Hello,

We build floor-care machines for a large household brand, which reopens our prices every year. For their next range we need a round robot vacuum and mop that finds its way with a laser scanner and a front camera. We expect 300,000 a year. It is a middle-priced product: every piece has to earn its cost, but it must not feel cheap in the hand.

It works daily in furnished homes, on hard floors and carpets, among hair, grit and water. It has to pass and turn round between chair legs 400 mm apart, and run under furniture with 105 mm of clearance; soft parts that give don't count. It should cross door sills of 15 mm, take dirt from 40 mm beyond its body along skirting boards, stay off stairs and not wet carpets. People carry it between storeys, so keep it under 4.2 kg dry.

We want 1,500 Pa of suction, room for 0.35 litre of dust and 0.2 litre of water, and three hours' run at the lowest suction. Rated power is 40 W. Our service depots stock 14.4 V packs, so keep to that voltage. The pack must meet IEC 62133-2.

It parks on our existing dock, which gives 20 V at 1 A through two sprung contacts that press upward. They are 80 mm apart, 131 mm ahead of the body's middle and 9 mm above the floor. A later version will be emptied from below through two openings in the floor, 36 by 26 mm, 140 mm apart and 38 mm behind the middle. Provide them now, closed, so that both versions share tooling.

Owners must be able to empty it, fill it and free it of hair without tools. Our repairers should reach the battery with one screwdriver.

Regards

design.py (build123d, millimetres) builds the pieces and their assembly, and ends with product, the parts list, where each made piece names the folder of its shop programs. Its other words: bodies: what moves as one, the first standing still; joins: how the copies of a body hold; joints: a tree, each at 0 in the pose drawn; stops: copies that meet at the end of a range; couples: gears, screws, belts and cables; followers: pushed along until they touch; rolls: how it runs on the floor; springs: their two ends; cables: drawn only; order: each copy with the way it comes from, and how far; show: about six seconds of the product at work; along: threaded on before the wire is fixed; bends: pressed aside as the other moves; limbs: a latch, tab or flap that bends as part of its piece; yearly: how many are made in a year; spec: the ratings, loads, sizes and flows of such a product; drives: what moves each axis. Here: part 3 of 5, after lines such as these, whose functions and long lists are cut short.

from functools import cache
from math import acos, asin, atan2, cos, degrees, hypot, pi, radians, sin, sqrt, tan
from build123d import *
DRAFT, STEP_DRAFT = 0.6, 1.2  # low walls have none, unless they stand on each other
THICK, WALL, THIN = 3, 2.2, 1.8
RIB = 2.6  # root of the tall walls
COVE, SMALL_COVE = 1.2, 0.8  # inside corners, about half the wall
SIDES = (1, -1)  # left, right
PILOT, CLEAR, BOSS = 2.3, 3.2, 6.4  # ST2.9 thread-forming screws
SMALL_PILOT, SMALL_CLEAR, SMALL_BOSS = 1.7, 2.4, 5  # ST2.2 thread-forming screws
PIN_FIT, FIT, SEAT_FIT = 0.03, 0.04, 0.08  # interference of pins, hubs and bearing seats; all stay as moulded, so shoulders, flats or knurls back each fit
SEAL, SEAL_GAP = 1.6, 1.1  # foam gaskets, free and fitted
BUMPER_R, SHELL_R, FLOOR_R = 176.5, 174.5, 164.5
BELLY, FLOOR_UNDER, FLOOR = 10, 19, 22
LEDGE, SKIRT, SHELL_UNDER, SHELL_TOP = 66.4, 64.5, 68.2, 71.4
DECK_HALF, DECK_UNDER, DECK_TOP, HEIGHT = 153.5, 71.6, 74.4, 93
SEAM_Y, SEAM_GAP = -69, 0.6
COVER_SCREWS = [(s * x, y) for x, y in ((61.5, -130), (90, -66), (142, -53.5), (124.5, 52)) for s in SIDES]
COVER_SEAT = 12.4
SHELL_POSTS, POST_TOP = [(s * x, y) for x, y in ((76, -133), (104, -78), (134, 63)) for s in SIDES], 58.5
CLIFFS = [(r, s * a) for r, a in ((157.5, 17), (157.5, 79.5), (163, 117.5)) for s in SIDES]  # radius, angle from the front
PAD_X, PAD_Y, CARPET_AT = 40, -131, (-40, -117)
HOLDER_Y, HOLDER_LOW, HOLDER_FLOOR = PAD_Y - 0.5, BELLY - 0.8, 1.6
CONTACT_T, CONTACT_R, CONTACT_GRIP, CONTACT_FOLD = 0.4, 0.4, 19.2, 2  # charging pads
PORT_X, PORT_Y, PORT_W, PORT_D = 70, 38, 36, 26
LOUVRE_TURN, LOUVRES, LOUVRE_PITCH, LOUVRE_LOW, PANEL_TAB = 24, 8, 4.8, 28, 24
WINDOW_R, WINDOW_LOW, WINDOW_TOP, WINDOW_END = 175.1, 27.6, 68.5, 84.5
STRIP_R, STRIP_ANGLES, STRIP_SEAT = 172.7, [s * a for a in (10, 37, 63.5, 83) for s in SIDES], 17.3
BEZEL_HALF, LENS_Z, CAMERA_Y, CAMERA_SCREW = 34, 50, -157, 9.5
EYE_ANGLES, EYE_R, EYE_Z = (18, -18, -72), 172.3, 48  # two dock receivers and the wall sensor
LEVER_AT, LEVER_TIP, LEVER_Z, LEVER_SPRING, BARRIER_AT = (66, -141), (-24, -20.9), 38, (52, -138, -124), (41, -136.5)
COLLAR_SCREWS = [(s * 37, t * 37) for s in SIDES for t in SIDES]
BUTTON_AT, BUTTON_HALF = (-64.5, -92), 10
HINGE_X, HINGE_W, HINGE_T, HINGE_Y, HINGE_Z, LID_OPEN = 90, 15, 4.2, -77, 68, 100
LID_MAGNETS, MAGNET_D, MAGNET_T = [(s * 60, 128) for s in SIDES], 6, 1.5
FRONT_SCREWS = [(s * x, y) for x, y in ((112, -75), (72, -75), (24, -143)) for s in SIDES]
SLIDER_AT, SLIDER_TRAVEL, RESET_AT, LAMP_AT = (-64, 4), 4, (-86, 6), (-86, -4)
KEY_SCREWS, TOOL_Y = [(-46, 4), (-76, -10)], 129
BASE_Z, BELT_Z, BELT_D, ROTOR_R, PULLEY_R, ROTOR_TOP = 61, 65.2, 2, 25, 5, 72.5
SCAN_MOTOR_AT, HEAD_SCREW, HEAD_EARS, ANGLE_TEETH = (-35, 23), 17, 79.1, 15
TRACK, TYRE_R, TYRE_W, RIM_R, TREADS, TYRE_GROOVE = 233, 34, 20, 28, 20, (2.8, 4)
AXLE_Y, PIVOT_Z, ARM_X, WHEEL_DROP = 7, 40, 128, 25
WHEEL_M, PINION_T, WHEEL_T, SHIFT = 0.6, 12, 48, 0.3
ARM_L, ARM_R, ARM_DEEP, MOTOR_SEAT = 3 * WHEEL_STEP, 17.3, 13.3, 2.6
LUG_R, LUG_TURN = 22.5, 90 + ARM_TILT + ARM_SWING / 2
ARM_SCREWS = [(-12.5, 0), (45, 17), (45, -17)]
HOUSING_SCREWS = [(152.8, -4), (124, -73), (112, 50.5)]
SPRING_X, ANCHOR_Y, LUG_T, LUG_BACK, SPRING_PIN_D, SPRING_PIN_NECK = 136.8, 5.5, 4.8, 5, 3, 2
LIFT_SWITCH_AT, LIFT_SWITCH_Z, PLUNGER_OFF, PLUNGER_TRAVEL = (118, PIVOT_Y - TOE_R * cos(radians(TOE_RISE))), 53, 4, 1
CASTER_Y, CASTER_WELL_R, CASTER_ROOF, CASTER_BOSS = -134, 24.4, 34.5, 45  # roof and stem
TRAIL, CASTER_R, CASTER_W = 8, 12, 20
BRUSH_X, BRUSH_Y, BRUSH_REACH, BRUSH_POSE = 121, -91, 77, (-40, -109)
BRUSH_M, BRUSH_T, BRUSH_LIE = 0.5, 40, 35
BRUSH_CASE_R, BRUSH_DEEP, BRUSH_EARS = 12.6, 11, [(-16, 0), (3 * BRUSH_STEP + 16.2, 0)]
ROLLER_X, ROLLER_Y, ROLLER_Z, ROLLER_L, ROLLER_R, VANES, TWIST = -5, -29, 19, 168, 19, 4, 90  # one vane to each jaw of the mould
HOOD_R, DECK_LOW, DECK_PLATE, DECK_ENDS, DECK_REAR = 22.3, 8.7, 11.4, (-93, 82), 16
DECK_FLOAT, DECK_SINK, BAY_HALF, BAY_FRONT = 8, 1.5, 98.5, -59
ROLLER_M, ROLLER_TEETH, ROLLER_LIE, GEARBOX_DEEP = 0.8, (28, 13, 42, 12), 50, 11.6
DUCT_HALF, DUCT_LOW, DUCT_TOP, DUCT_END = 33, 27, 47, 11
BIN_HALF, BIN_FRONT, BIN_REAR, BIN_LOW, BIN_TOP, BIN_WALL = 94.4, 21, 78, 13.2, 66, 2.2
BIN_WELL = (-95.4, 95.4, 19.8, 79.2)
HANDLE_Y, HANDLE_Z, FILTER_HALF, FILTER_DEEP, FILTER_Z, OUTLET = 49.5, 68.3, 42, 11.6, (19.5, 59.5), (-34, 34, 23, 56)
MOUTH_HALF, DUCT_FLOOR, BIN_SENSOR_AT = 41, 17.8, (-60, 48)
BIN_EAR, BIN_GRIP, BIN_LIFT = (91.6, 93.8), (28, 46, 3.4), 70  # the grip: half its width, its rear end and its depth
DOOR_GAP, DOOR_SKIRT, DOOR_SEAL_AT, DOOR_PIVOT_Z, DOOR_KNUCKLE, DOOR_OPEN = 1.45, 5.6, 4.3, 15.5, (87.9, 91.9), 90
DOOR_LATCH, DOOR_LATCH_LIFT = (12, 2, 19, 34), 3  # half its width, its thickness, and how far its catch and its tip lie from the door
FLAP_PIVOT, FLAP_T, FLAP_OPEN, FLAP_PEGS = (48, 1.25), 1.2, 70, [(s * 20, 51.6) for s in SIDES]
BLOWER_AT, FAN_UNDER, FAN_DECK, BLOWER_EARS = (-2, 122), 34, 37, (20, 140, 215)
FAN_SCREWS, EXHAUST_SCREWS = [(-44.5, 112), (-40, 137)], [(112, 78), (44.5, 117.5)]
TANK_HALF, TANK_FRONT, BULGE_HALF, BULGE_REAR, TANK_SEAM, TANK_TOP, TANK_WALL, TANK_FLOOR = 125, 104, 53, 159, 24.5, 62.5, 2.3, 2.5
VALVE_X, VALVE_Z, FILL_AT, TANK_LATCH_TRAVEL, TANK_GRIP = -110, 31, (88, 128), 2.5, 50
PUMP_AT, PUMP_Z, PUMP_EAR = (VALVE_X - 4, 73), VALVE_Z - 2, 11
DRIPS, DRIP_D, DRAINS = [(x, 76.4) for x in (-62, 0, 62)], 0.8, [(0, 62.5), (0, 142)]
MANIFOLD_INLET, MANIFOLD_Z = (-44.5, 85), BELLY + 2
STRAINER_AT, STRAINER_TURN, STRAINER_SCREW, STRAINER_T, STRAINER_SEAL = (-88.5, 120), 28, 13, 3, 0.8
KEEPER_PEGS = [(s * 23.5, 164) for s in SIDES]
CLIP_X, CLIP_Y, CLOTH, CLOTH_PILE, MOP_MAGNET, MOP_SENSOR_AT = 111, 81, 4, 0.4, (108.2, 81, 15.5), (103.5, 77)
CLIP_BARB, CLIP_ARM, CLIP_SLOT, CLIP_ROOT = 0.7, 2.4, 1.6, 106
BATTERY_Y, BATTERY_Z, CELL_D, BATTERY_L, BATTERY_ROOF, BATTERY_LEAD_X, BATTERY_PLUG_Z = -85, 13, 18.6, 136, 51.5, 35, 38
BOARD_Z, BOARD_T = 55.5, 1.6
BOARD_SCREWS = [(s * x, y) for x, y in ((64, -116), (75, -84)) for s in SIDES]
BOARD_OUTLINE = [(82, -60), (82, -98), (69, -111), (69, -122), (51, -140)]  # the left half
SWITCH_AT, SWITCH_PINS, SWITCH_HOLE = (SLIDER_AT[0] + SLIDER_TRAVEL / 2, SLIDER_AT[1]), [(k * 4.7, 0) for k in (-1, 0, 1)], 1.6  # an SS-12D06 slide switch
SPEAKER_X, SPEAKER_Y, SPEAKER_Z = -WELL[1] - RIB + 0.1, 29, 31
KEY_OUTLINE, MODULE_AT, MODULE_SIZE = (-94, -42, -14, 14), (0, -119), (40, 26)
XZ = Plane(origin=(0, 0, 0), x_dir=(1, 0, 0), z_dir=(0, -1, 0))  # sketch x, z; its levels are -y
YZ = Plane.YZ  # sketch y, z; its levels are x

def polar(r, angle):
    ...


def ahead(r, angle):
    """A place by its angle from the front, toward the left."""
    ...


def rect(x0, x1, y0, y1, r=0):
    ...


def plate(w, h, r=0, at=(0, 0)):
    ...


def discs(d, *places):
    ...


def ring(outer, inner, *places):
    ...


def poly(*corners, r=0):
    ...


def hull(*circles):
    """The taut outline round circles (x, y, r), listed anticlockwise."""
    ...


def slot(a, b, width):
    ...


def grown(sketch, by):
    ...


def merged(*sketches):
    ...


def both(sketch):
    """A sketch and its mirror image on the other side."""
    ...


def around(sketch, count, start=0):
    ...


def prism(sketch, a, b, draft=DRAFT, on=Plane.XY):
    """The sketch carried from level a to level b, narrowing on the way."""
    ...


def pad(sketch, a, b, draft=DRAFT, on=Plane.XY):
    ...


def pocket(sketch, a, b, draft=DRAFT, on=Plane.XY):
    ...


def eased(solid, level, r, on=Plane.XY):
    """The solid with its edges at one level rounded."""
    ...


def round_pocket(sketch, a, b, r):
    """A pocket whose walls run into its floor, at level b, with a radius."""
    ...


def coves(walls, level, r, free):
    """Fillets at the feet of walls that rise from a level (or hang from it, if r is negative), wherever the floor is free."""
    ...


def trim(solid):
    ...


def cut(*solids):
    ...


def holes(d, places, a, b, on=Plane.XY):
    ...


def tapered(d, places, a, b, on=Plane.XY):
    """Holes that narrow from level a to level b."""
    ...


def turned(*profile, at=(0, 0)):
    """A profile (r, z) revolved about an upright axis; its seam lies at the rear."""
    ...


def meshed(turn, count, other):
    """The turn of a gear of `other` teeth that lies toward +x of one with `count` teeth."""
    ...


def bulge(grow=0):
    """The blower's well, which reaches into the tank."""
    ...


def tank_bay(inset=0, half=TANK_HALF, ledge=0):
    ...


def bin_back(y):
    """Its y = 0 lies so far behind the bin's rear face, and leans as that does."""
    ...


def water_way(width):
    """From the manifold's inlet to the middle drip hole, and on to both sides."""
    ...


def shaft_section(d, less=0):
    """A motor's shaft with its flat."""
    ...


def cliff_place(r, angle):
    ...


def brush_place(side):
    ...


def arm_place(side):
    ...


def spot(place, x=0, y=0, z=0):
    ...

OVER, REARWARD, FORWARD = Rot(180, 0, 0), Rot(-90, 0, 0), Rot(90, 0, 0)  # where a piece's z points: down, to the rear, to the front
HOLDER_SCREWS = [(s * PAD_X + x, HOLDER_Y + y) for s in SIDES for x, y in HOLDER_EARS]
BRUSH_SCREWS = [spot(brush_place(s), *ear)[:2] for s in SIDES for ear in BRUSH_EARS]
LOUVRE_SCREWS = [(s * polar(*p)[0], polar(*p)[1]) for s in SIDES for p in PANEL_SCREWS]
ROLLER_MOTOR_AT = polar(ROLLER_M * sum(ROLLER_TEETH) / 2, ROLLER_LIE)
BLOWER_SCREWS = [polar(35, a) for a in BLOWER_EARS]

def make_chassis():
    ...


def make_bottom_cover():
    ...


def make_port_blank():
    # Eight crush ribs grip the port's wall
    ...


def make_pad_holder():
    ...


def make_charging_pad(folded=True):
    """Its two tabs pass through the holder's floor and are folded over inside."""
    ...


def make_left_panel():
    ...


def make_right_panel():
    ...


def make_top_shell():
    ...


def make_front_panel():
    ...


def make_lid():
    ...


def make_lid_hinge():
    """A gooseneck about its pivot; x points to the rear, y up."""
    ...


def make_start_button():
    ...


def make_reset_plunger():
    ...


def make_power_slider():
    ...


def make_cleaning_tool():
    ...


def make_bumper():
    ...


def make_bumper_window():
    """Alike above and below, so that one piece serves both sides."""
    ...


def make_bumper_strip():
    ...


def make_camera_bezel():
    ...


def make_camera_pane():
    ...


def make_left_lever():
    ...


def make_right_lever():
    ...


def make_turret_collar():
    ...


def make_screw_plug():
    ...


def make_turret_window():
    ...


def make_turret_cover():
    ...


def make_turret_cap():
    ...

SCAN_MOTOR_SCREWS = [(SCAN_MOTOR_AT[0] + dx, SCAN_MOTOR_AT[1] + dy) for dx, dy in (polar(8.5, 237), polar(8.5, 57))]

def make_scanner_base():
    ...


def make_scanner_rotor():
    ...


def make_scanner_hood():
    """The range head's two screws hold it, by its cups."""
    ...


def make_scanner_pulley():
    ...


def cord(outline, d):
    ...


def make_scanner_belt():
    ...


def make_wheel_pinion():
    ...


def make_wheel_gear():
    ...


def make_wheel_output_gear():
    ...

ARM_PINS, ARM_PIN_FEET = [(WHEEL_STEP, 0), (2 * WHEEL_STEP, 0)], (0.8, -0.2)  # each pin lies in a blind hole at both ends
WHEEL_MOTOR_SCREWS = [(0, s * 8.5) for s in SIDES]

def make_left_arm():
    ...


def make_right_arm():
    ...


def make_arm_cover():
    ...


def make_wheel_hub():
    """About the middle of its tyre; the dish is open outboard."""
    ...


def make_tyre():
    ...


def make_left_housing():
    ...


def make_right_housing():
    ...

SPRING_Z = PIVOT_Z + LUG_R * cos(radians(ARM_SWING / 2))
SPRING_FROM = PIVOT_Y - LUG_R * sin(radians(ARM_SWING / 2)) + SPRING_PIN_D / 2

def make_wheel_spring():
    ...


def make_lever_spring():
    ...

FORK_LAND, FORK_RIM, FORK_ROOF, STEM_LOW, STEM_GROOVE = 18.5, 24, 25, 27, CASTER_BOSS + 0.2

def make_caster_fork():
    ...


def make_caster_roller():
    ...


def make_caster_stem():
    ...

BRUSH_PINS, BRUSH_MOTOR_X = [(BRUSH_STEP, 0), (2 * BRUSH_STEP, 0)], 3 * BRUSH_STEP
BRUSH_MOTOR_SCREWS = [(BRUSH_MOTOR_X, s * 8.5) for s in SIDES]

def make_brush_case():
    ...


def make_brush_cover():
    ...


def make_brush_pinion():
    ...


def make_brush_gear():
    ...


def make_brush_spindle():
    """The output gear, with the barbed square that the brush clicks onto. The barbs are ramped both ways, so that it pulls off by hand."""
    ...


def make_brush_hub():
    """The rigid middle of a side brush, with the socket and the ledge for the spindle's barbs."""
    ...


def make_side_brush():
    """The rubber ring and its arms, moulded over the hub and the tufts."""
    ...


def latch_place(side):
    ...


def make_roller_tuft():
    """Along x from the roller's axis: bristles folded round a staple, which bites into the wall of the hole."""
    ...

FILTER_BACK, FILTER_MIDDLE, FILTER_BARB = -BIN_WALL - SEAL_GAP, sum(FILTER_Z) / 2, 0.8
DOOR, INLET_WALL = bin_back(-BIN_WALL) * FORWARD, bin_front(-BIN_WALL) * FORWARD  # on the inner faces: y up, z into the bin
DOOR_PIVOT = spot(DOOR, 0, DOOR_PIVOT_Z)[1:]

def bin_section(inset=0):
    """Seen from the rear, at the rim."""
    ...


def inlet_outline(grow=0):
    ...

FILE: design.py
def make_bin():
    """A box that is open at the rear."""
    rim, (grip_half, grip_end, grip_deep), catch = BIN_REAR - BIN_WALL, BIN_GRIP, BIN_REAR - BIN_WALL - DOOR_LATCH[2] + 0.1
    inside = lambda place, depth: place * prism(rect(-110, 110, 0, 80), -depth, 70, 0)
    with BuildPart() as p:
        pad(bin_section(), -rim - 0.1, 1 - BIN_FRONT, on=XZ)
        trim(inside(INLET_WALL, BIN_WALL))
        trim(inside(DOOR, 0))
        cut(eased(prism(bin_section(BIN_WALL), -rim - 0.1, -BIN_FRONT, on=XZ) & inside(INLET_WALL, 0), 0, COVE, Plane(INLET_WALL)))
        # Inlet, with the flap's seat and the pegs of its keeper
        add(INLET_WALL * prism(inlet_outline(1.4), -0.5, FLAP_PIVOT[1] - 0.03, STEP_DRAFT))
        add(INLET_WALL * prism(discs(2, *FLAP_PEGS), -0.5, 1.8, STEP_DRAFT))
        pocket(inlet_outline(), 1 - BIN_FRONT, -BIN_FRONT - 6, on=XZ)
        # On top: the finger grip, the handle's ears and rests, and the barb for the door's latch
        pad(rect(-grip_half - 2, grip_half + 2, BIN_TOP - grip_deep - 2.4, BIN_TOP - 1.5), -BIN_FRONT - 1.5, -grip_end - 2, on=XZ)
        pocket(rect(-grip_half, grip_half, BIN_FRONT - 5, grip_end, 3), BIN_TOP, BIN_TOP - grip_deep)
        pad(both(rect(*BIN_EAR, HANDLE_Y - 5, HANDLE_Y + 5)), BIN_TOP - 2, SHELL_TOP - 0.1)
        pad(both(rect(60, 66, BIN_FRONT + 1.5, BIN_FRONT + 5)), BIN_TOP - 1, HANDLE_Z - 2.28)
        pad(poly((catch, BIN_TOP - 1), (catch + 3.6, BIN_TOP - 1), (catch + 3.6, BIN_TOP - 0.2), (catch + 0.6, BIN_TOP + 0.85), (catch, BIN_TOP + 0.85)), -4, 4, 0, YZ)
        # Lugs of the door's hinge
        for side in SIDES:
            pad(discs(2 * BIN_WALL, DOOR_PIVOT), side * (DOOR_KNUCKLE[1] + 0.3), side * (BIN_HALF - 0.1), 0, YZ)
            pocket(rect(DOOR_PIVOT[0] - BIN_WALL - 0.3, BIN_REAR, BELLY, DOOR_PIVOT_Z + 4), side * (DOOR_KNUCKLE[0] - 0.3), side * (DOOR_KNUCKLE[1] + 0.3), 0, YZ)
            holes(2.2, [(HANDLE_Y, HANDLE_Z), DOOR_PIVOT], side * DOOR_KNUCKLE[0], side * 100, YZ)
    return p.part


def make_bin_door():
    """The bin's rear wall. It swings down on two pins, and carries the filter."""
    half, thick, catch, tip = DOOR_LATCH
    latch_low, seat = BIN_TOP + 0.15, SEAL_GAP + FILTER_DEEP
    lugs = both(rect(DOOR_KNUCKLE[1], 100, 0, DOOR_PIVOT_Z + BIN_WALL + 0.4))
    with BuildPart() as p:
        pad(merged(bin_section() & rect(-100, 100, DOOR_PIVOT_Z, 80), rect(-half, half, BIN_TOP - 1, latch_low + thick)) - lugs - rect(*OUTLET, 2), 0, -BIN_WALL)
        pad(bin_section(BIN_WALL + DOOR_GAP) - bin_section(BIN_WALL + DOOR_GAP + 1.5), 0, DOOR_SKIRT)
        for side in SIDES:
            pad(discs(2 * BIN_WALL, (DOOR_PIVOT_Z, 0)), side * DOOR_KNUCKLE[0], side * DOOR_KNUCKLE[1], 0, YZ)
            holes(2 - FIT, [(DOOR_PIVOT_Z, 0)], side * DOOR_KNUCKLE[0], side * DOOR_KNUCKLE[1], YZ)
        # Latch: its window drops over the bin's barb, and its tip lies over the finger grip
        pad(rect(-half, half, latch_low - 0.1, latch_low + thick + 0.1), 0, tip, 0.5)
        pocket(rect(-4.3, 4.3, catch - 4.2, catch), -latch_low + 1, -latch_low - 3, 0, XZ)
        # Two springy posts whose windows take the filter frame's barbs
        pad(both(rect(FILTER_HALF + 0.1, FILTER_HALF + 1.7, FILTER_MIDDLE - 7, FILTER_MIDDLE + 7)), 0, seat + 3.2)
        pocket(rect(FILTER_MIDDLE - 4.15, FILTER_MIDDLE + 4.15, seat - 2.7, seat + 0.05), -50, 50, 0, YZ)
    return p.part


def make_door_seal():
    return cord(bin_section(BIN_WALL + DOOR_GAP - 0.9), 2)


def make_bin_flap():
    """It hangs shut on its seat, and the air lifts it; y up and z into the bin, from its pivot."""
    with BuildPart() as p:
        pad(rect(-DUCT_HALF, DUCT_HALF, DUCT_LOW - FLAP_PIVOT[0], 0), 0, FLAP_T)
        pad(discs(2 * FLAP_T), -DUCT_HALF - 4, DUCT_HALF + 4, 0, YZ)
    return p.part


def make_flap_keeper():
    """Welded to the bin's front wall, over the flap's two pivots."""
    y, z = FLAP_PIVOT
    with BuildPart() as p:
        pad(rect(-DUCT_HALF - 4, DUCT_HALF + 4, y + 1.6, y + 5.6), 0, 1.8)
        pad(both(rect(DUCT_HALF + 0.3, DUCT_HALF + 5.8, y - 3, y + 5.6)), 0, z + 2.8)
        pocket(both(rect(DUCT_HALF, DUCT_HALF + 4.3, y - 1.35, y + 1.35)), 0, z + 1.35)
        holes(2.15, FLAP_PEGS, 0, 1.8)
    return p.part


def make_bin_handle():
    """About its pivot."""
    half, reach = BIN_EAR[0] - 0.3, HANDLE_Y - BIN_FRONT - 1
    frame = rect(-half, half, -reach, 20, 5) - rect(-half + 4.4, half - 4.4, -reach + 4.4, 30, 2) - rect(-100, 100, 0, 40)
    with BuildPart() as p:
        for side in SIDES:
            pad(frame, 0, side * 2.25)
            pad(rect(-half + 2, half - 2, -reach + 3, -reach + 10.5), 0, side * 1.6)
            pad(discs(4.5), side * half, side * (half - 4.4), 0, YZ)
        holes(2 - FIT, [(0, 0)], -half, half, YZ)
    return p.part


FILTER_H = FILTER_Z[1] - FILTER_Z[0]


def make_filter_frame():
    """z from the dirty side toward the bin's outlet."""
    with BuildPart() as p:
        pad(plate(2 * FILTER_HALF, FILTER_H, 1), 0, FILTER_DEEP)
        pad(both(poly((FILTER_HALF - 0.5, 0), (FILTER_HALF + FILTER_BARB, 0), (FILTER_HALF + FILTER_BARB, 0.5), (FILTER_HALF - 0.5, 2.6))), -4, 4, 0, XZ)
        pocket(plate(2 * FILTER_HALF - 3.2, FILTER_H - 3.2), FILTER_DEEP, 1.4)
        pocket(merged(*[plate(17.4, 16, 1, (19 * i, 8.8 * j)) for i in (-1.5, -0.5, 0.5, 1.5) for j in SIDES]), 0, 1.4)
    return p.part


def filter_sheet(thickness):
    with BuildPart() as p:
        pad(plate(2 * FILTER_HALF - 3.5, FILTER_H - 3.5, 0.6), 0, thickness, 0)
    return p.part


def make_filter_mesh():
    return filter_sheet(0.5)


def make_filter_sponge():
    return filter_sheet(3)


def make_fine_filter():
    w, h, deep = 2 * FILTER_HALF - 3.5, FILTER_H - 3.5, 6.7
    zigzag = [(-w / 2 + 1 + (w - 2) * k / 30, 0.2 + (deep - 1.2) * (k % 2)) for k in range(31)]
    with BuildPart() as p:
        pad(plate(w, h) - plate(w - 2.4, h - 2.4), 0, deep, 0)
        pad(poly(*zigzag, *[(x, z + 0.8) for x, z in zigzag[::-1]]), -h / 2 + 1, h / 2 - 1, 0, XZ)
    return p.part


def make_filter_gasket():
    with BuildPart() as p:
        pad(plate(2 * FILTER_HALF, FILTER_H, 1) - plate(2 * FILTER_HALF - 6.4, FILTER_H - 6.4, 1), 0, SEAL)
    return p.part


def make_bin_gasket():
    w, h = OUTLET[1] - OUTLET[0], OUTLET[3] - OUTLET[2]
    with BuildPart() as p:
        pad(plate(w + 10, h + 10, 4) - plate(w, h, 2), 0, SEAL)
    return p.part


# ---------------------------------------------------------------- air ducts
def exhaust_outline():
    return poly((35.5, 90.6), (45, 90.6), (53, 82.2), (126, 82.2), (126, 100.8), (102.5, 100.8), (76, 100.8), (63, 113), (35.5, 113))


def plenum(grow=0):
    x, y = BLOWER_AT
    return hull((-37, 70, 4 + grow), (37, 70, 4 + grow), (37, 100, 4 + grow), (x, y + 2, 26 + grow), (-37, 100, 4 + grow)) & rect(-60, 60, BIN_REAR - grow * 1.3, 200)


def duct_rooms():
    """The way from the mouth down and under the blower."""
    roof = OUTLET[3] + 3.4
    return eased(prism(plenum(-RIB), DUCT_FLOOR, FAN_UNDER), FAN_UNDER, COVE), eased(prism(rect(-38.1, 38.1, BIN_WELL[3] + 2.5, 88, 2), FAN_UNDER - 2, roof), roof, COVE)


def make_fan_duct():
    under, front = FAN_UNDER, BIN_WELL[3] + 2.4
    bosses = [(BLOWER_AT[0] + x, BLOWER_AT[1] + y) for x, y in BLOWER_SCREWS]
    mouth, screen = rect(-MOUTH_HALF, MOUTH_HALF, BIN_REAR, 90.4), (bulge(-3.4) - bulge(-5.7)) & merged(rect(-60, 0, 90, 200), rect(0, 60, 123, 200))
    free = bulge(-4.5) & rect(-60, 60, front + 0.5, 200)
    with BuildPart() as p:
        pad(merged(bulge(-3.3) & rect(-60, 60, front, 200), exhaust_outline(), slot(EXHAUST_SCREWS[0], (112, 90), 7)), under, FAN_DECK)
        pad(plenum(), under, DUCT_FLOOR)
        pad(mouth, under, FAN_DECK, 0)
        pad(mouth, FAN_DECK, OUTLET[3] + 6)
        pad(screen, FAN_DECK, OUTLET[3] + 4)  # noise screen round the blower
        coves([plenum()], under, -COVE, free)
        coves([mouth, screen], FAN_DECK, COVE, free - grown(exhaust_outline(), 0.3) - discs(7, *FAN_SCREWS))
        cut(*duct_rooms(), bin_back(SEAL_GAP) * prism(rect(-50, 50, -10, 0), BELLY, 70, 0))
        pocket(rect(*OUTLET, 2), -BIN_REAR, -front - 2, on=XZ)
        holes(30, [BLOWER_AT], under, FAN_DECK)
        pad(discs(SMALL_BOSS, *bosses), under, under - 2.5)
        pad(discs(SMALL_BOSS, *bosses), FAN_DECK, FAN_DECK + SEAL_GAP)
        holes(SMALL_PILOT, bosses, FAN_DECK + SEAL_GAP, under - 1.2)
        holes(CLEAR, FAN_SCREWS + EXHAUST_SCREWS, under, FAN_DECK)
    return p.part


def make_duct_floor():
    with BuildPart() as p:
        pad(plenum(-0.2) & rect(-60, 60, BIN_WELL[3] - 0.4, 200), DUCT_FLOOR, DUCT_FLOOR - 1.6)
        pad(plenum(-RIB - 0.15) - grown(plenum(-RIB), -1.4), DUCT_FLOOR, DUCT_FLOOR + 1.2)
    return p.part


EXHAUST_ROOF = 58


def make_exhaust_duct():
    top = EXHAUST_ROOF + 1.6
    with BuildPart() as p:
        pad(exhaust_outline(), FAN_DECK, top)
        pad(merged(slot(EXHAUST_SCREWS[0], (112, 84), 7), slot(EXHAUST_SCREWS[1], (44.5, 111), 7)), FAN_DECK, FAN_DECK + 2)
        round_pocket(merged(grown(exhaust_outline(), -1.6), rect(30, 40, 92.2, 111.4), rect(120, 130, 83.8, 99.2)), FAN_DECK, EXHAUST_ROOF, SMALL_COVE)
        holes(CLEAR, EXHAUST_SCREWS, FAN_DECK, FAN_DECK + 2)
    return p.part


def make_muffler():
    with BuildPart() as p:
        pad(plate(46, 13, 0.6), 0, 3, 0)
    return p.part


def make_blower_gasket():
    with BuildPart() as p:
        pad(ring(46, 30), 0, SEAL)
    return p.part


# ---------------------------------------------------------------- water and mop
def tank_outline(inset=0):
    return tank_bay(0.6 + inset, TANK_HALF - 0.6 - inset) & discs(2 * (SHELL_R - inset))


def tray_outline(inset=0):
    return tank_bay(0.6 + inset, TANK_HALF - 0.6 - inset, 3.6) & discs(2 * (SHELL_R - inset))


def tank_chamfer(inset):
    return turned((0, BELLY + inset), (161 - inset / 2, BELLY + inset), (SHELL_R + 0.5 - inset, 18 + inset * 0.7), (SHELL_R + 0.5 - inset, 40), (0, 40))


def tank_apron():
    """The floor that reaches forward under the chassis, and carries the mop plate."""
    return both(merged(rect(BULGE_HALF + 0.7, TANK_HALF - 0.9, 82.3, 107, 2), rect(BAY_HALF + 0.4, TANK_HALF - 0.9, 72, 100, 2), poly((BULGE_HALF + 0.7, 100), (84, 100), (62, 122), (BULGE_HALF + 0.7, 122))))


STRAINER, STRAINER_SCREWS = Pos(*STRAINER_AT) * Rot(0, 0, STRAINER_TURN), [(s * STRAINER_SCREW, 0) for s in SIDES]


def strainer_outline(grow=0):
    return merged(*[hull((0, 0, 8 + grow), (*at, 3.6 + grow)) for at in STRAINER_SCREWS])


def make_tank_base():
    ledge, lip = FLOOR + 0.05, TANK_FLOOR + 1.4
    with BuildPart() as p:
        pad(tray_outline(), ledge, BELLY)
        pad(tank_outline(), ledge, TANK_SEAM)
        pad(tank_apron(), BELLY, BELLY + 2)
        pad(tank_apron() & tank_outline(-0.25), BELLY + 2, TANK_SEAM)
        pad(both(rect(TANK_HALF - 2.9, TANK_HALF - 1.1, 73, 105)), BELLY + 2, FLOOR_UNDER - 0.2)
        trim(tank_chamfer(0))
        pad(tank_outline(TANK_WALL + 0.1) - tank_outline(lip), TANK_SEAM, TANK_SEAM + 1.5, STEP_DRAFT)
        room = eased(prism(tank_bay(0.6 + lip, TANK_HALF - 0.6 - lip, 3.6), TANK_SEAM, BELLY + TANK_FLOOR), BELLY + TANK_FLOOR, COVE)
        bowl = (prism(discs(2 * (SHELL_R - lip)), TANK_SEAM, BELLY) & tank_chamfer(TANK_FLOOR)).solid()
        cut(room & bowl.fillet(COVE, bowl.edges().filter_by(GeomType.CIRCLE).group_by(Axis.Z)[-2]))
        pocket(both(plate(14, 10, 1, (CLIP_X, CLIP_Y))), BELLY, BELLY + 2)
        pocket(both(merged(rect(CLIP_X - 9, CLIP_X + 9, CLIP_Y - 6, CLIP_Y + 8), discs(18, (CLIP_X, CLIP_Y + 8)))), BELLY, BELLY + 0.6)
        cut(prism(plate(TANK_GRIP, 40, 0, (0, SHELL_R)) - discs(2 * 168), BELLY, FLOOR, 2) - tank_chamfer(1))  # finger grip
        # Seat of the strainer, with two blind bosses
        ceiling, screws = BELLY + STRAINER_T + STRAINER_SEAL, [spot(STRAINER, *at)[:2] for at in STRAINER_SCREWS]
        pad(STRAINER * strainer_outline(2), BELLY + 1, ceiling + 2)
        pad(discs(SMALL_BOSS, *screws), ceiling + 2, ceiling + 7)
        pocket(STRAINER * strainer_outline(0.25), BELLY, ceiling)
        holes(9.4, [STRAINER_AT], ceiling, ceiling + 2)
        tapered(SMALL_PILOT + 0.1, screws, ceiling, ceiling + 5.6)
    return p.part


def make_strainer():
    """It shuts the tank's floor; the pick-up hose is pushed into its slotted cup."""
    with BuildPart() as p:
        pad(strainer_outline(), STRAINER_T, 0)
        pocket(ring(12, 8), 0, 1)
        pad(discs(9), STRAINER_T, STRAINER_T + 6)
        pocket(discs(6), STRAINER_T + 6, STRAINER_T)
        pocket(around(rect(2, 6, -0.5, 0.5), 6), STRAINER_T + 6, STRAINER_T + 3.1)
        holes(4.5, STRAINER_SCREWS, 0, 1.9)
        holes(SMALL_CLEAR, STRAINER_SCREWS, 1.9, STRAINER_T)
    return p.part


def make_strainer_gasket():
    with BuildPart() as p:
        pad(strainer_outline() - discs(9.2) - discs(SMALL_CLEAR, *STRAINER_SCREWS), 0, 1)
    return p.part


LATCH_NICHE = (-20, 20, 166, 180)


def make_tank_top():
    niche, ceiling = rect(*LATCH_NICHE) - both(rect(17.6, 21, 170.9, 181)), TANK_TOP - TANK_WALL
    with BuildPart() as p:
        pad(tank_outline(), TANK_SEAM, TANK_TOP)
        cut(eased(prism(tank_outline(TANK_WALL), TANK_SEAM, ceiling), ceiling, COVE) - prism(grown(rect(*LATCH_NICHE), THIN), TANK_TOP, 40 - THIN))
        pocket(niche, TANK_TOP, 40)
        holes(2.5, KEEPER_PEGS, TANK_TOP - 1.1, TANK_TOP)
        holes(16, [FILL_AT], ceiling, TANK_TOP)
        holes(7, [(VALVE_X, VALVE_Z)], -TANK_FRONT, -TANK_FRONT - 4, XZ)
    return p.part


def make_tank_latch():
    top = TANK_TOP - 0.05
    with BuildPart() as p:
        pad(rect(-19.5, 19.5, 40 + TANK_LATCH_TRAVEL, top), -166.4, -168.2, STEP_DRAFT, XZ)
        pad(rect(-19.4, 19.4, 40 + TANK_LATCH_TRAVEL + 0.1, 55.6), -168.2, -170.5, STEP_DRAFT, XZ)
        add(prism(rect(-17.2, 17.2, 40 + TANK_LATCH_TRAVEL + 0.2, 53), -170.5, -175, on=XZ) & prism(discs(2 * SHELL_R - 0.6), 40, 60, 0))
        pocket(rect(-2.3, 2.3, 39, 54), -166.4, -170.8, on=XZ)
        pocket(both(rect(4, 15.4, 44.2, 51.3)), -166.4, -171.4, on=XZ)
        hooks = prism(both(rect(3, 6.6, top - 2.5, 70)), -166.4, -171.9, on=XZ)
        add(hooks & prism(poly((166, 55), (173, 55), (173, SKIRT + 2), (170.9, SKIRT + 2), (166.4, top), (166, top)), -8, 8, 0, YZ))
    return p.part


def make_latch_keeper():
    with BuildPart() as p:
        pad(rect(-27, 27, 161.5, 170.5, 1.5) - rect(-7.2, 7.2, 166, 172), 0, 1.5)
        pad(discs(2.4, *KEEPER_PEGS), 0, -1)
    return p.part


def make_fill_plug():
    with BuildPart() as p:
        pad(hull((0, 0, 11), (15, -4, 4)), 0, 1.5)
        pad(discs(16.7), 0, -4.5, 0)
        chamfer(p.edges().group_by(Axis.Z)[0], 0.8)
        pocket(discs(12), -4.5, 0)
        holes(0.8, [(0, 0)], 0, 1.5)  # lets air in as the pump draws
    return p.part


def make_tank_valve():
    """Bought; z into the tank. The nozzle pushes it open."""
    with BuildPart() as p:
        add(turned((2.05, -0.5), (5, -0.5), (5, 0), (3.45, 0), (3.45, 6), (1.7, 6), (1.7, 8), (0.7, 8), (0.7, 4.5), (2.05, 4.5)))
    return p.part


def make_water_nozzle():
    """z toward the tank."""
    with BuildPart() as p:
        pad(plate(12.8, 13, 0.5), -RIB + 0.2, -0.2)
        pad(discs(4), -0.2, 5)
        chamfer(p.edges().group_by(Axis.Z)[-1], 0.5)
        pad(discs(3.2), -RIB + 0.2, -7)
        holes(1.4, [(0, 0)], -7, 5)
    return p.part


def make_manifold():
    """A strip that is welded over the water way."""
    with BuildPart() as p:
        pad(water_way(4.2), 0, 1.15)
        pad(discs(3.4, MANIFOLD_INLET), 1.15, 9)
        tapered(1.6, [MANIFOLD_INLET], 0, 9)
    return p.part


CLOTH_FRONT, HEM_Y, HEM_D, HEM_LIPS = 58, 63, 3, (-75, -25, 25, 75)


def mop_outline(grow=0):
    with BuildSketch() as s:
        add(merged(rect(-129 - grow, 129 + grow, 73 - grow, 200), rect(-92, 92, CLOTH_FRONT + grow, 100)) & discs(2 * (171 + grow)))
        corners = s.vertices().group_by(Axis.X)
        fillet(corners[0] + corners[-1], 12)
    return s.sketch


def make_mop_plate():
    top, clips = CLOTH + THICK, [(s, s * (CLIP_X + 6.9)) for s in SIDES]
    edge, inner, corner = 130.5, CLIP_X + 2, CLIP_Y + 7
    with BuildPart() as p:
        pad(mop_outline(1.5), CLOTH, top)
        pad((mop_outline(1.5) - grown(mop_outline(1.5), -1.5)) & rect(-140, 140, HEM_Y + 5, 200), top, BELLY - 0.3)
        pad(both(merged(rect(60, 61.4, 88, 145), rect(95, 96.4, 88, 125))), top, BELLY)
        pad(both(rect(45, 46.4, HEM_Y + 5, 80)), top, BELLY - 0.2)  # bear on the belly
        pad(both(plate(8, 9.6, 1, MOP_MAGNET[:2]) - plate(4.8, 6.4, 0.5, MOP_MAGNET[:2])), top, MOP_MAGNET[2])  # take the cloth's drag in the tank's windows
        pad(rect(-91, 91, HEM_Y - 3.2, HEM_Y + 3.2), top, CLOTH + HEM_D + 1.7, STEP_DRAFT)
        # Groove for the cloth's corded hem; its lips lie under windows
        pocket(plate(178, HEM_D + 0.1, 0, (0, HEM_Y)), CLOTH, CLOTH + HEM_D)
        pocket(merged(*[plate(14.2, HEM_D + 0.3, 0, (x, HEM_Y)) for x in HEM_LIPS]), BELLY, CLOTH + 0.5)
        pad(merged(*[plate(14, HEM_D + 1, 0, (x, HEM_Y)) - plate(15, HEM_D - 0.7, 0, (x, HEM_Y)) for x in HEM_LIPS]), CLOTH, CLOTH + 0.5)
        # Each front corner hangs on a springy strip of the edge, and carries a hook and a ribbed pad: a pinch lets the plate go
        slit = merged(rect(inner, inner + CLIP_SLOT, HEM_Y, corner + CLIP_SLOT), rect(inner, edge - CLIP_ARM, corner, corner + CLIP_SLOT), rect(edge - CLIP_ARM - CLIP_SLOT, edge - CLIP_ARM, corner, CLIP_ROOT))
        pocket(both(slit), BELLY, CLOTH)
        pad(both(merged(*[plate(1.6, 1.2, 0, (edge, corner + y)) for y in (-3.5, -1, 1.5)])), CLOTH, BELLY - 0.3)
        for side, x in clips:
            pad(rect(x - side * 2.2, x, CLIP_Y - 4, CLIP_Y + 4), top, BELLY + 5, 0.5)
            pad(poly((x - side * 0.4, BELLY + 2.05), (x + side * (CLIP_BARB + 0.1), BELLY + 2.05), (x + side * (CLIP_BARB + 0.1), BELLY + 2.5), (x - side * 0.4, BELLY + 5)), -CLIP_Y - 3.5, -CLIP_Y + 3.5, 0, XZ)
            pocket(rect(x, x + side * 2, CLIP_Y - 4, CLIP_Y + 4), CLOTH, top)
        holes(6, DRIPS, CLOTH, top)
        pocket(both(plate(40, 16, 1, (34, 145))), CLOTH, CLOTH + 0.6)
    return p.part


def make_mop_cloth():
    with BuildPart() as p:
        pad(mop_outline(), 0, CLOTH + CLOTH_PILE, 0)  # the plate presses its pile
    return p.part


# ---------------------------------------------------------------- boards
def bare_board(outline, screws, d):
    with BuildPart() as p:
        pad(outline - discs(d, *screws), 0, BOARD_T)
    return p.part


def make_main_board():
    return bare_board(poly(*BOARD_OUTLINE, *[(-x, y) for x, y in BOARD_OUTLINE[::-1]]), BOARD_SCREWS, CLEAR)


def make_key_board():
    return bare_board(rect(*KEY_OUTLINE) - Pos(*SWITCH_AT) * discs(SWITCH_HOLE, *SWITCH_PINS), KEY_SCREWS, SMALL_CLEAR)


# ---------------------------------------------------------------- bought parts
def block(w, d, z0, z1, r=0):
    with BuildPart() as p:
        pad(plate(w, d, r), z0, z1, 0)
    return p.part


def tube(outer, inner, z0, z1):
    with BuildPart() as p:
        pad(ring(outer, inner) if inner else discs(outer), z0, z1, 0)
    return p.part


@cache
def screw(d, length, pointed=True):
    """Pan head with a cross recess: thread-forming, or ISO 7045."""
    head, high = (1.9 * d, 0.83 * d) if pointed else ({2: 4, 2.5: 5, 3: 5.6}[d], 0.8 * d)
    tip = [(0.1 * d, -length), (d / 2, 0.8 * d - length)] if pointed else [(0.38 * d, -length), (d / 2, 0.12 * d - length)]
    with BuildPart() as p:
        add(turned((0, -length), *tip, (d / 2, 0), (head / 2, 0), (head / 2, 0.55 * high), (0.32 * head, high), (0, high)))
        pocket(merged(plate(d, 0.22 * d), plate(0.22 * d, d)), high, 0.4 * high, 0)
    return p.part


@cache
def dowel(d, length):
    with BuildPart() as p:
        pad(discs(d), 0, length, 0)
        chamfer(p.edges().filter_by(GeomType.CIRCLE), d / 10)
    return p.part


def make_e_clip():
    with BuildPart() as p:  # DIN 6799, size 4
        pad(ring(9, 4) - poly((-1.7, 0), (1.7, 0), (2.4, 5), (-2.4, 5)), 0, 0.7)
    return p.part


def make_spring_pin():
    neck, end, r = SPRING_X - ARM_X, 16 - LUG_BACK, SPRING_PIN_D / 2
    with BuildPart() as p:  # DIN 1469 grooved pin 3 x 16; the spring's hook lies in its neck
        add(turned((0, -LUG_BACK), (r - 0.3, -LUG_BACK), (r, 0.6 - LUG_BACK), (r, neck - 0.6), (SPRING_PIN_NECK / 2, neck - 0.4), (SPRING_PIN_NECK / 2, neck + 0.4), (r, neck + 0.6), (r, end), (0, end)))
    return p.part


def can_motor(d, length, boss, shaft, screw_d, screw_r):
    """The face is at z = 0, the can below it."""
    with BuildPart() as p:
        pad(discs(d), 0, -length, 0)
        chamfer(p.edges().filter_by(GeomType.CIRCLE), 0.5)
        pad(discs(boss), 0, 1.6)
        pad(both(plate(0.6, 2.4, 0, (d / 2 - 3, 0))), -length, -length - 2)
        holes(shaft + 0.06, [(0, 0)], 2, 2 - length)
        holes(screw_d, [(0, s * screw_r) for s in SIDES], 0, -4)
    return p.part


def motor_shaft(d, tail, flat_from, tip):
    with BuildPart() as p:
        pad(discs(d), tail, flat_from, 0)
        pad(shaft_section(d), flat_from, tip, 0)
    return p.part


def make_wheel_motor():
    with BuildPart() as p:
        add(can_motor(24.4, 30.8, 6.4, 2, 3, 8.5))
        pad(discs(21), -31.6, -32.8)  # encoder board and its magnet's cap
        pad(discs(12), -32.8, -34.5)
    return p.part


def make_blower():
    """Brushless centrifugal blower; the inlet is below, the outlet points along +x."""
    scroll = lambda grow: merged(hull((0, 1, 27 + grow), (-0.5, -1.4, 28.6 + grow)), rect(0, 39.5 + (grow < 0), -29.4 - grow, -11 + grow))
    with BuildPart() as p:
        pad(scroll(0), 0, 19.4, 0)
        pad(merged(*[slot(tuple(0.7 * v for v in at), at, 7) for at in BLOWER_SCREWS]), 0, 2)
        pocket(scroll(-1.5), 1.5, 17.9, 0)
        pad(discs(26), 17.9, 12, 0)
        pad(plate(30, 28, 5), 19.4, 22.6, 0)
        holes(30, [(0, 0)], 0, 1.5)
        holes(3.06, [(0, 0)], 12, 21)
        holes(SMALL_CLEAR, BLOWER_SCREWS, 0, 2)
    return p.part


def make_impeller():
    with BuildPart() as p:
        pad(discs(49), 10.4, 11.6)
        pad(ring(49, 28), 2, 3)
        pad(around(poly((13, 0), (22.4, -9.4), (22.8, -8.4), (13.4, 1)), 9), 3, 10.4, 0)
        pad(discs(3), 11.6, 20.8, 0)
    return p.part


def make_battery():
    """Eight 18650 cells and their protection board in a sleeve."""
    with BuildPart() as p:
        pad(plate(2 * CELL_D, 2 * CELL_D, CELL_D / 2 - 0.1, (0, CELL_D)), -BATTERY_L / 2, BATTERY_L / 2, 0, YZ)
    return p.part


def make_battery_pad():
    return block(80, 16, 0, 1.8, 2)


def make_cliff_sensor():
    with BuildPart() as p:
        pad(plate(24, 6, 1), 17, FLOOR, 0)
        pad(both(poly((11.5, 17), (12, 17), (12.5, FLOOR_UNDER - 0.4), (12.5, FLOOR_UNDER - 0.05), (11.5, FLOOR_UNDER - 0.05))), -1.5, 1.5, 0, XZ)
        pocket(both(plate(0.7, 8, 0, (10.75, 0))), 17, FLOOR, 0)
        pad(plate(29, 6, 1), FLOOR, FLOOR + 5, 0)
        pad(both(plate(9, 4.6, 1, (5.6, 0))), 17, 15.4)
    return p.part


def make_carpet_sensor():
    with BuildPart() as p:
        add(turned((0, 13), (6.5, 13), (6.5, 17), (7, FLOOR_UNDER - 0.4), (7, FLOOR_UNDER - 0.05), (6.5, FLOOR_UNDER - 0.05), (6.5, FLOOR), (7.5, FLOOR), (7.5, FLOOR + 4), (0, FLOOR + 4)))
    return p.part


def make_light_barrier():
    with BuildPart() as p:
        pad(plate(12, 5), 0, 10.5, 0)
        pocket(plate(5, 6), 10.5, 3.5, 0)
    return p.part


def make_lift_switch():
    with BuildPart() as p:
        pad(plate(5.8, 12.8), 0, 6.5, 0)
        pocket(plate(2.9, 1.3, 0, (0, -PLUNGER_OFF)), 0, 3.5, 0)
        pad(merged(*[plate(0.5, 1, 0, (0, y)) for y in (-5, 0, 5)]), 6.5, 9.4)
    return p.part


def make_camera():
    """z from its board toward the lens."""
    with BuildPart() as p:
        pad(plate(24, 18, 1) - discs(SMALL_CLEAR, *[(s * CAMERA_SCREW, 0) for s in SIDES]), -1.2, 0)
        pad(plate(12, 12), 0, 4, 0)
        pad(discs(10.6), 4, 9, 0)
        pocket(discs(8), 9, 8.2)
        add(turned((0, 8), (3, 8), (3, 8.4), (1.8, 8.9), (0, 9.1)))
    return p.part


def make_range_head():
    with BuildPart() as p:
        pad(rect(-12, 12, -17, 16, 1.5), 0.1, 14, 0)
        pad(plate(2 * HEAD_SCREW + 6, 6, 2.9) - discs(SMALL_CLEAR, *[(s * HEAD_SCREW, 0) for s in SIDES]), 5, HEAD_EARS - ROTOR_TOP)
        pad(discs(8.6, (-5.2, 9.2), (5.2, 9.2)), 17, 22, 0, XZ)
    return p.part


def make_pump():
    """Diaphragm pump; z from its ears, the nipples point along +y."""
    with BuildPart() as p:
        pad(discs(14, (0, 2)), 18, 0, 0, XZ)
        pad(plate(15, 15, 2, (0, 2)), 0, -11, 0, XZ)
        pad(discs(3, (-4, 2), (4, 2)), -11, -16, 0, XZ)
        pad(slot((-PUMP_EAR, -4), (PUMP_EAR, -4), 6) - discs(SMALL_CLEAR, (-PUMP_EAR, -4), (PUMP_EAR, -4)), 0, 1.6)
    return p.part


def make_speaker():
    with BuildPart() as p:
        pad(plate(28, 17, 3), 0, 5, 0)
        pocket(plate(24, 13, 6), 5, 4)
    return p.part


def make_processor_module():
    with BuildPart() as p:
        pad(plate(*MODULE_SIZE, 1), 0, 1.2)
        pad(plate(36, 22, 1), 1.2, 3.4)
    return p.part


def make_heat_spreader():
    return block(60, 24, 0, 2, 2)


def make_key_switch():
    with BuildPart() as p:
        pad(plate(6, 6), 0, 3.5, 0)
        holes(3.6, [(0, 0)], 3.5, 1.7)
    return p.part


def make_slide_switch():
    with BuildPart() as p:
        pad(plate(12.8, 6.8), 0, 6.4, 0)
        pocket(plate(4 + SLIDER_TRAVEL, 4.1), 6.4, 3, 0)
        pad(merged(*[plate(0.8, 1.2, 0, at) for at in SWITCH_PINS]), 0, -2.8)
    return p.part


# ---------------------------------------------------------------- places
TURRET, CASTER = Pos(0, SEAM_Y), Pos(0, CASTER_Y)
ARMS, BRUSHES, LATCHES = ([place(s) for s in SIDES] for place in (arm_place, brush_place, latch_place))
BOARD_TOP = BOARD_Z + BOARD_T


def crosswise(x, y, z):
    """Its z along the robot's x, its y up."""
    return Plane((x, y, z), x_dir=(0, 1, 0), z_dir=(1, 0, 0)).location


def train(turn, *meshes):
    turns = [turn]
    for count, other in meshes:
        turns.append(meshed(turns[-1], count, other))
    return [Rot(0, 0, t) for t in turns]


WHEEL_TURNS = train(0, *[(PINION_T, WHEEL_T)] * 3)
HUBS = [arm * Pos(ARM_L, 0, TRACK / 2 - ARM_X) * WHEEL_TURNS[3] for arm in ARMS]
BRUSH_TURNS = [train(pose - place.orientation.Z, *[(BRUSH_T, PINION_T)] * 3) for pose, place in zip(BRUSH_POSE, BRUSHES)]
BRUSH_HUBS = [Pos(s * BRUSH_X, BRUSH_Y) * Rot(0, 0, pose) for s, pose in zip(SIDES, BRUSH_POSE)]
BRUSH_MOTORS = [place * Pos(BRUSH_MOTOR_X, 0, BRUSH_DEEP + THIN) * OVER for place in BRUSHES]

GEARBOX = crosswise(DECK_ENDS[1], ROLLER_Y, ROLLER_Z)
ROLLER_TURNS = [Rot(0, 0, ROLLER_LIE) * t for t in train(0, ROLLER_TEETH[:2], ROLLER_TEETH[2:])]
ROLLER = crosswise(ROLLER_X, ROLLER_Y, ROLLER_Z) * ROLLER_TURNS[0]
IDLE_END = crosswise(ROLLER_X - ROLLER_L / 2, ROLLER_Y, ROLLER_Z)
ROLLER_MOTOR = GEARBOX * Pos(*ROLLER_MOTOR_AT) * Rot(0, 0, ROLLER_LIE)
SCAN_MOTOR = TURRET * Pos(*SCAN_MOTOR_AT, BASE_Z) * Rot(0, 0, 57 - 90)
BLOWER = Pos(*BLOWER_AT, FAN_DECK + SEAL_GAP)
FILTER = bin_back(FILTER_BACK - FILTER_DEEP) * Pos(0, 0, FILTER_MIDDLE) * REARWARD
FLAP = INLET_WALL * Pos(0, *FLAP_PIVOT)
LIFT_SWITCHES = [Pos(s * LIFT_SWITCH_AT[0], LIFT_SWITCH_AT[1], LIFT_SWITCH_Z) * Rot(0, 0, s * 90) for s in SIDES]
CAMERA = Pos(0, CAMERA_Y, LENS_Z) * FORWARD
KEYS = [Pos(*at, BOARD_TOP) for at in (BUTTON_AT, RESET_AT)]
SLIDE_SWITCH = Pos(*SWITCH_AT, BOARD_TOP)
LEVERS = [Pos(s * LEVER_AT[0], LEVER_AT[1], LEVER_Z + 0.05) for s in SIDES]
LEVER_SPRING_Z = LEVER_Z + 2.5
ON_TANK = Pos(VALVE_X, TANK_FRONT + 0.6 + (VALVE_Z - TANK_SEAM) * tan(radians(DRAFT)), VALVE_Z) * REARWARD

if __name__ == "__main__":
    long_screw, small_screw, long_small_screw = screw(2.9, 9.5), screw(2.2, 6.5), screw(2.2, 9.5)
    inner_688, outer_688 = tube(10.6, 8, 0, 5), tube(16, 13.4, 0, 5) + tube(14, 10.9, 0.3, 4.7)
    hinge, blank, contact, window = make_lid_hinge(), make_port_blank(), make_charging_pad(), make_bumper_window()
    arm_cover, wheel_motor, wheel_pinion, wheel_gear, wheel_output = make_arm_cover(), make_wheel_motor(), make_wheel_pinion(), make_wheel_gear(), make_wheel_output_gear()
    hub, tyre, brush_case, brush_cover, brush_gear, brush_pinion = make_wheel_hub(), make_tyre(), make_brush_case(), make_brush_cover(), make_brush_gear(), make_brush_pinion()
    magnet = tube(MAGNET_D, 0, 0, MAGNET_T)
    spindle, brush_hub, side_brush, roller_tuft, cliff_sensor = make_brush_spindle(), make_brush_hub(), make_side_brush(), make_roller_tuft(), make_cliff_sensor()
    holder, spring_pin = make_pad_holder(), make_spring_pin()
    assembly = Compound(children=[
        Location() * make_chassis(),  # Chassis-1
        Location() * make_bottom_cover(),  # Bottom cover-1
        *[Pos(*at, COVER_SEAT) * OVER * long_screw for at in COVER_SCREWS],  # Cover screw
        *[Pos(s * PORT_X, PORT_Y, BELLY) * blank for s in SIDES],  # Port blank
        *[Pos(s * PAD_X, HOLDER_Y) * holder for s in SIDES],  # Pad holder
        *[Pos(*at, FLOOR_UNDER - 2) * OVER * small_screw for at in HOLDER_SCREWS],  # Holder screw
        *[Pos(s * PAD_X, PAD_Y, HOLDER_LOW - CONTACT_T) * contact for s in SIDES],  # Charging pad
        *[cliff_place(*c) * cliff_sensor for c in CLIFFS],  # Cliff sensor
        Pos(*CARPET_AT) * make_carpet_sensor(),  # Carpet sensor-1
        Rot(0, 0, LOUVRE_TURN) * make_left_panel(),  # Left panel-1
        Rot(0, 0, 180 - LOUVRE_TURN) * make_right_panel(),  # Right panel-1
        *[Pos(*at, PANEL_TAB + 2) * small_screw for at in LOUVRE_SCREWS],  # Panel screw
        Pos(0, BATTERY_Y, BATTERY_Z) * make_battery(),  # Battery-1
        Pos(0, BATTERY_Y, BATTERY_ROOF - 1.8) * make_battery_pad(),  # Battery pad-1
        Pos(BATTERY_LEAD_X, BATTERY_Y + CELL_D + 2.5, BATTERY_PLUG_Z) * block(9.5, 5, 0, 12),  # Battery plug-1
        Pos(0, 0, BOARD_Z) * make_main_board(),  # Main board-1
        *[Pos(*at, BOARD_TOP) * long_screw for at in BOARD_SCREWS],  # Board screw
        Pos(*MODULE_AT, BOARD_TOP) * make_processor_module(),  # Processor module-1
        Pos(*MODULE_AT, BOARD_TOP + 3.4) * make_heat_spreader(),  # Heat spreader-1
        *[place * make_key_switch() for place in KEYS],  # Key switch
        *[place * tube(3.5, 0, 2, 66 - BOARD_TOP) for place in KEYS],  # Key stem
        Pos(*BUTTON_AT) * make_start_button(),  # Start button-1
        crosswise(SPEAKER_X, SPEAKER_Y, SPEAKER_Z) * Rot(0, 180, 0) * make_speaker(),  # Speaker-1

        Location() * make_top_shell(),  # Top shell-1
        *[Pos(*at, POST_TOP - 2) * OVER * long_screw for at in SHELL_POSTS],  # Shell screw
        Location() * make_front_panel(),  # Front panel-1
        *[Pos(*at, 64.9) * OVER * small_screw for at in FRONT_SCREWS],  # Front screw
        Location() * make_lid(),  # Lid-1
        *[crosswise(s * HINGE_X, HINGE_Y, HINGE_Z) * hinge for s in SIDES],  # Lid hinge
        *[Pos(*at, z) * magnet for z in (DECK_UNDER, DECK_UNDER - MAGNET_T - 0.1) for at in LID_MAGNETS],  # Lid magnet
        Pos(0, 0, BOARD_Z) * make_key_board(),  # Key board-1
        *[Pos(*at, BOARD_Z) * OVER * small_screw for at in KEY_SCREWS],  # Key board screw
        SLIDE_SWITCH * make_slide_switch(),  # Power switch-1
        Pos(*SLIDER_AT, BOARD_TOP) * block(4, 4, 3.05, 68.3 - BOARD_TOP),  # Power switch knob-1
        Pos(*SLIDER_AT) * make_power_slider(),  # Power slider-1
        Pos(*RESET_AT) * make_reset_plunger(),  # Reset plunger-1
        Pos(0, TOOL_Y, 65) * make_cleaning_tool(),  # Cleaning tool-1
        Pos(70, -30, SHELL_UNDER) * block(36, 10, -0.4, 0),  # Antenna-1
        Pos(BIN_SENSOR_AT[0], BIN_WELL[2] - THICK + 0.25, BIN_SENSOR_AT[1]) * FORWARD * block(12, 8, 0, 3),  # Bin sensor-1
        Pos(*MOP_SENSOR_AT, FLOOR) * block(8, 8, 0, 3),  # Mop sensor-1

        TURRET * make_turret_collar(),  # Turret collar-1
        TURRET * make_turret_window(),  # Turret window-1
        TURRET * make_turret_cover(),  # Turret cover-1
        TURRET * make_turret_cap(),  # Turret cap-1
        *[TURRET * Pos(*at, 68.6) * screw(2.2, 8) for at in COLLAR_SCREWS],  # Turret screw
        *[TURRET * Pos(*at, SHELL_TOP - 1) * make_screw_plug() for at in COLLAR_SCREWS],  # Screw plug
        TURRET * make_scanner_base(),  # Scanner base-1
        TURRET * Pos(0, 0, 64.5) * tube(19.9, 17, 0, 5),  # Scanner bearing inner-1
        TURRET * Pos(0, 0, 64.5) * (tube(26, 23.1, 0, 5) + tube(24, 20.2, 0.3, 4.7)),  # Scanner bearing outer-1
        TURRET * make_scanner_rotor(),  # Scanner rotor-1
        TURRET * tube(12.9, 5, 66.4, 69.6),  # Fixed coil-1
        TURRET * tube(12.9, 5, 70.1, ROTOR_TOP),  # Turning coil-1
        TURRET * Pos(19, 0, BASE_Z + 2) * (block(5, 2.6, 0, 6.4) - block(2, 3, 4, 7)),  # Angle sensor-1
        TURRET * Pos(0, 0, ROTOR_TOP) * make_range_head(),  # Range head-1
        *[TURRET * Pos(s * HEAD_SCREW, 0, HEAD_EARS + 1.4) * screw(2.2, 8) for s in SIDES],  # Head screw
        TURRET * make_scanner_hood(),  # Scanner hood-1
        SCAN_MOTOR * can_motor(24.4, 9.5, 6.2, 2, 2, 8.5),  # Scanner motor-1
        TURRET * Pos(*SCAN_MOTOR_AT, BASE_Z) * motor_shaft(2, -7, 2.4, 6),  # Scanner motor shaft-1
        *[TURRET * Pos(*at, BASE_Z + 1.2) * screw(2, 4, False) for at in SCAN_MOTOR_SCREWS],  # Scanner motor screw
        TURRET * Pos(*SCAN_MOTOR_AT) * make_scanner_pulley(),  # Scanner pulley-1
        TURRET * Pos(0, 0, BELT_Z) * make_scanner_belt(),  # Scanner belt-1

        Location() * make_bumper(),  # Bumper-1
        *[Pos(0, 0, (WINDOW_LOW + WINDOW_TOP) / 2) * turn * Rot(0, 0, -42) * window for turn in (Location(), Rot(0, 180, 0))],  # Bumper window
        Location() * make_bumper_strip(),  # Bumper strip-1
        *[Pos(*ahead(STRIP_R, a), STRIP_SEAT) * OVER * small_screw for a in STRIP_ANGLES],  # Strip screw
        Location() * make_camera_bezel(),  # Camera bezel-1
        Pos(0, -172.6, LENS_Z) * FORWARD * make_camera_pane(),  # Camera pane-1
        CAMERA * make_camera(),  # Camera-1
        *[CAMERA * Pos(s * CAMERA_SCREW, 0, -1.2) * OVER * small_screw for s in SIDES],  # Camera screw
        *[Rot(0, 0, a) * Pos(0, -EYE_R, EYE_Z) * FORWARD * block(10, 14, 0, 2.4) for a in EYE_ANGLES],  # Infrared sensor
        LEVERS[0] * make_left_lever(),  # Left lever-1
        LEVERS[1] * make_right_lever(),  # Right lever-1
        *[Pos(s * LEVER_AT[0], LEVER_AT[1], LEVER_Z + 4.2) * tube(7, 2.4, 0, 0.5) for s in SIDES],  # Lever washer
        *[Pos(s * LEVER_AT[0], LEVER_AT[1], LEVER_Z + 4.7) * small_screw for s in SIDES],  # Lever screw
        *[Pos(s * LEVER_SPRING[0], LEVER_SPRING[1], LEVER_SPRING_Z) * REARWARD * make_lever_spring() for s in SIDES],  # Lever spring
        *[Pos(s * BARRIER_AT[0], BARRIER_AT[1], FLOOR) * make_light_barrier() for s in SIDES],  # Light barrier

        ARMS[0] * make_left_arm(),  # Left arm-1
        ARMS[1] * make_right_arm(),  # Right arm-1
        *[arm * arm_cover for arm in ARMS],  # Arm cover
        *[arm * Pos(*at, ARM_DEEP + THIN) * small_screw for arm in ARMS for at in ARM_SCREWS],  # Arm screw
        *[arm * Pos(0, 0, MOTOR_SEAT) * wheel_motor for arm in ARMS],  # Wheel motor
        *[arm * Pos(0, 0, MOTOR_SEAT) * motor_shaft(2, -28, 6.8, 10.4) for arm in ARMS],  # Wheel motor shaft
        *[arm * Pos(*at, MOTOR_SEAT + THIN) * screw(3, 5, False) for arm in ARMS for at in WHEEL_MOTOR_SCREWS],  # Wheel motor screw
        *[arm * Pos(0, 0, 9.4) * wheel_pinion for arm in ARMS],  # Wheel pinion
        *[arm * Pos(*at, z) * turn * wheel_gear for arm in ARMS for at, z, turn in zip(ARM_PINS, (4.8, 2), WHEEL_TURNS[1:])],  # Wheel gear
        *[arm * Pos(*at, z) * dowel(2, 14) for arm in ARMS for at, z in zip(ARM_PINS, ARM_PIN_FEET)],  # Wheel gear pin
        *[arm * Pos(ARM_L, 0) * WHEEL_TURNS[3] * wheel_output for arm in ARMS],  # Wheel output gear
        *[arm * Pos(ARM_L, 0, -1) * dowel(3, 16) for arm in ARMS],  # Axle pin
        *[arm * Pos(ARM_L, 0, -4.4) * inner_688 for arm in ARMS],  # Wheel bearing inner
        *[arm * Pos(ARM_L, 0, -4.4) * outer_688 for arm in ARMS],  # Wheel bearing outer
        *[place * hub for place in HUBS],  # Wheel hub
        *[place * tyre for place in HUBS],  # Tyre
        *[place * Pos(0, 0, ARM_X - 17 - TRACK / 2) * OVER * long_screw for place in HUBS],  # Wheel screw
        Location() * make_left_housing(),  # Left housing-1
        Location() * make_right_housing(),  # Right housing-1
        *[Pos(s * x, y, PIVOT_Z + 2.4) * long_screw for s in SIDES for x, y in HOUSING_SCREWS],  # Housing screw
        *[Pos(s * SPRING_X, SPRING_FROM, SPRING_Z) * REARWARD * make_wheel_spring() for s in SIDES],  # Wheel spring
        *[arm * Pos(*polar(LUG_R, s * LUG_TURN)) * spring_pin for s, arm in zip(SIDES, ARMS)],  # Spring pin
        *[place * make_lift_switch() for place in LIFT_SWITCHES],  # Lift switch
        *[place * Pos(0, -PLUNGER_OFF) * block(2.8, 1.2, -6.05, 2) for place in LIFT_SWITCHES],  # Lift plunger

        CASTER * make_caster_fork(),  # Caster fork-1
        crosswise(0, CASTER_Y + TRAIL, CASTER_R) * make_caster_roller(),  # Caster roller-1
        crosswise(-14, CASTER_Y + TRAIL, CASTER_R) * dowel(3, 28),  # Caster axle-1
        CASTER * Pos(0, 0, STEM_LOW) * make_caster_stem(),  # Caster stem-1
        CASTER * Pos(0, 0, CASTER_ROOF - 1.05) * tube(10, 5.3, 0, 1),  # Caster washer-1
        CASTER * Pos(0, 0, STEM_GROOVE + 0.02) * make_e_clip(),  # Caster clip-1

        *[place * brush_case for place in BRUSHES],  # Brush case
        *[place * brush_cover for place in BRUSHES],  # Brush cover
        *[Pos(*at, FLOOR + BRUSH_DEEP + THIN) * long_small_screw for at in BRUSH_SCREWS],  # Brush case screw
        *[place * can_motor(24.4, 18, 6.4, 2, 2, 8.5) for place in BRUSH_MOTORS],  # Brush motor
        *[place * OVER * turns[3] * OVER * motor_shaft(2, -15, 1.9, 4.8) for place, turns in zip(BRUSH_MOTORS, BRUSH_TURNS)],  # Brush motor shaft
        *[place * Pos(*at, BRUSH_DEEP) * OVER * screw(2, 4, False) for place in BRUSHES for at in BRUSH_MOTOR_SCREWS],  # Brush motor screw
        *[place * Pos(BRUSH_MOTOR_X, 0, 8) * turns[3] * brush_pinion for place, turns in zip(BRUSHES, BRUSH_TURNS)],  # Brush pinion
        *[place * Pos(*at, z) * turn * brush_gear for place, turns in zip(BRUSHES, BRUSH_TURNS) for at, z, turn in zip(BRUSH_PINS, (1.8, 5), turns[1:])],  # Brush gear
        *[place * Pos(*at) * dowel(2, 12) for place in BRUSHES for at in BRUSH_PINS],  # Brush gear pin
        BRUSHES[0] * BRUSH_TURNS[0][0] * spindle,  # Green spindle-1
        BRUSHES[1] * BRUSH_TURNS[1][0] * spindle,  # Red spindle-1
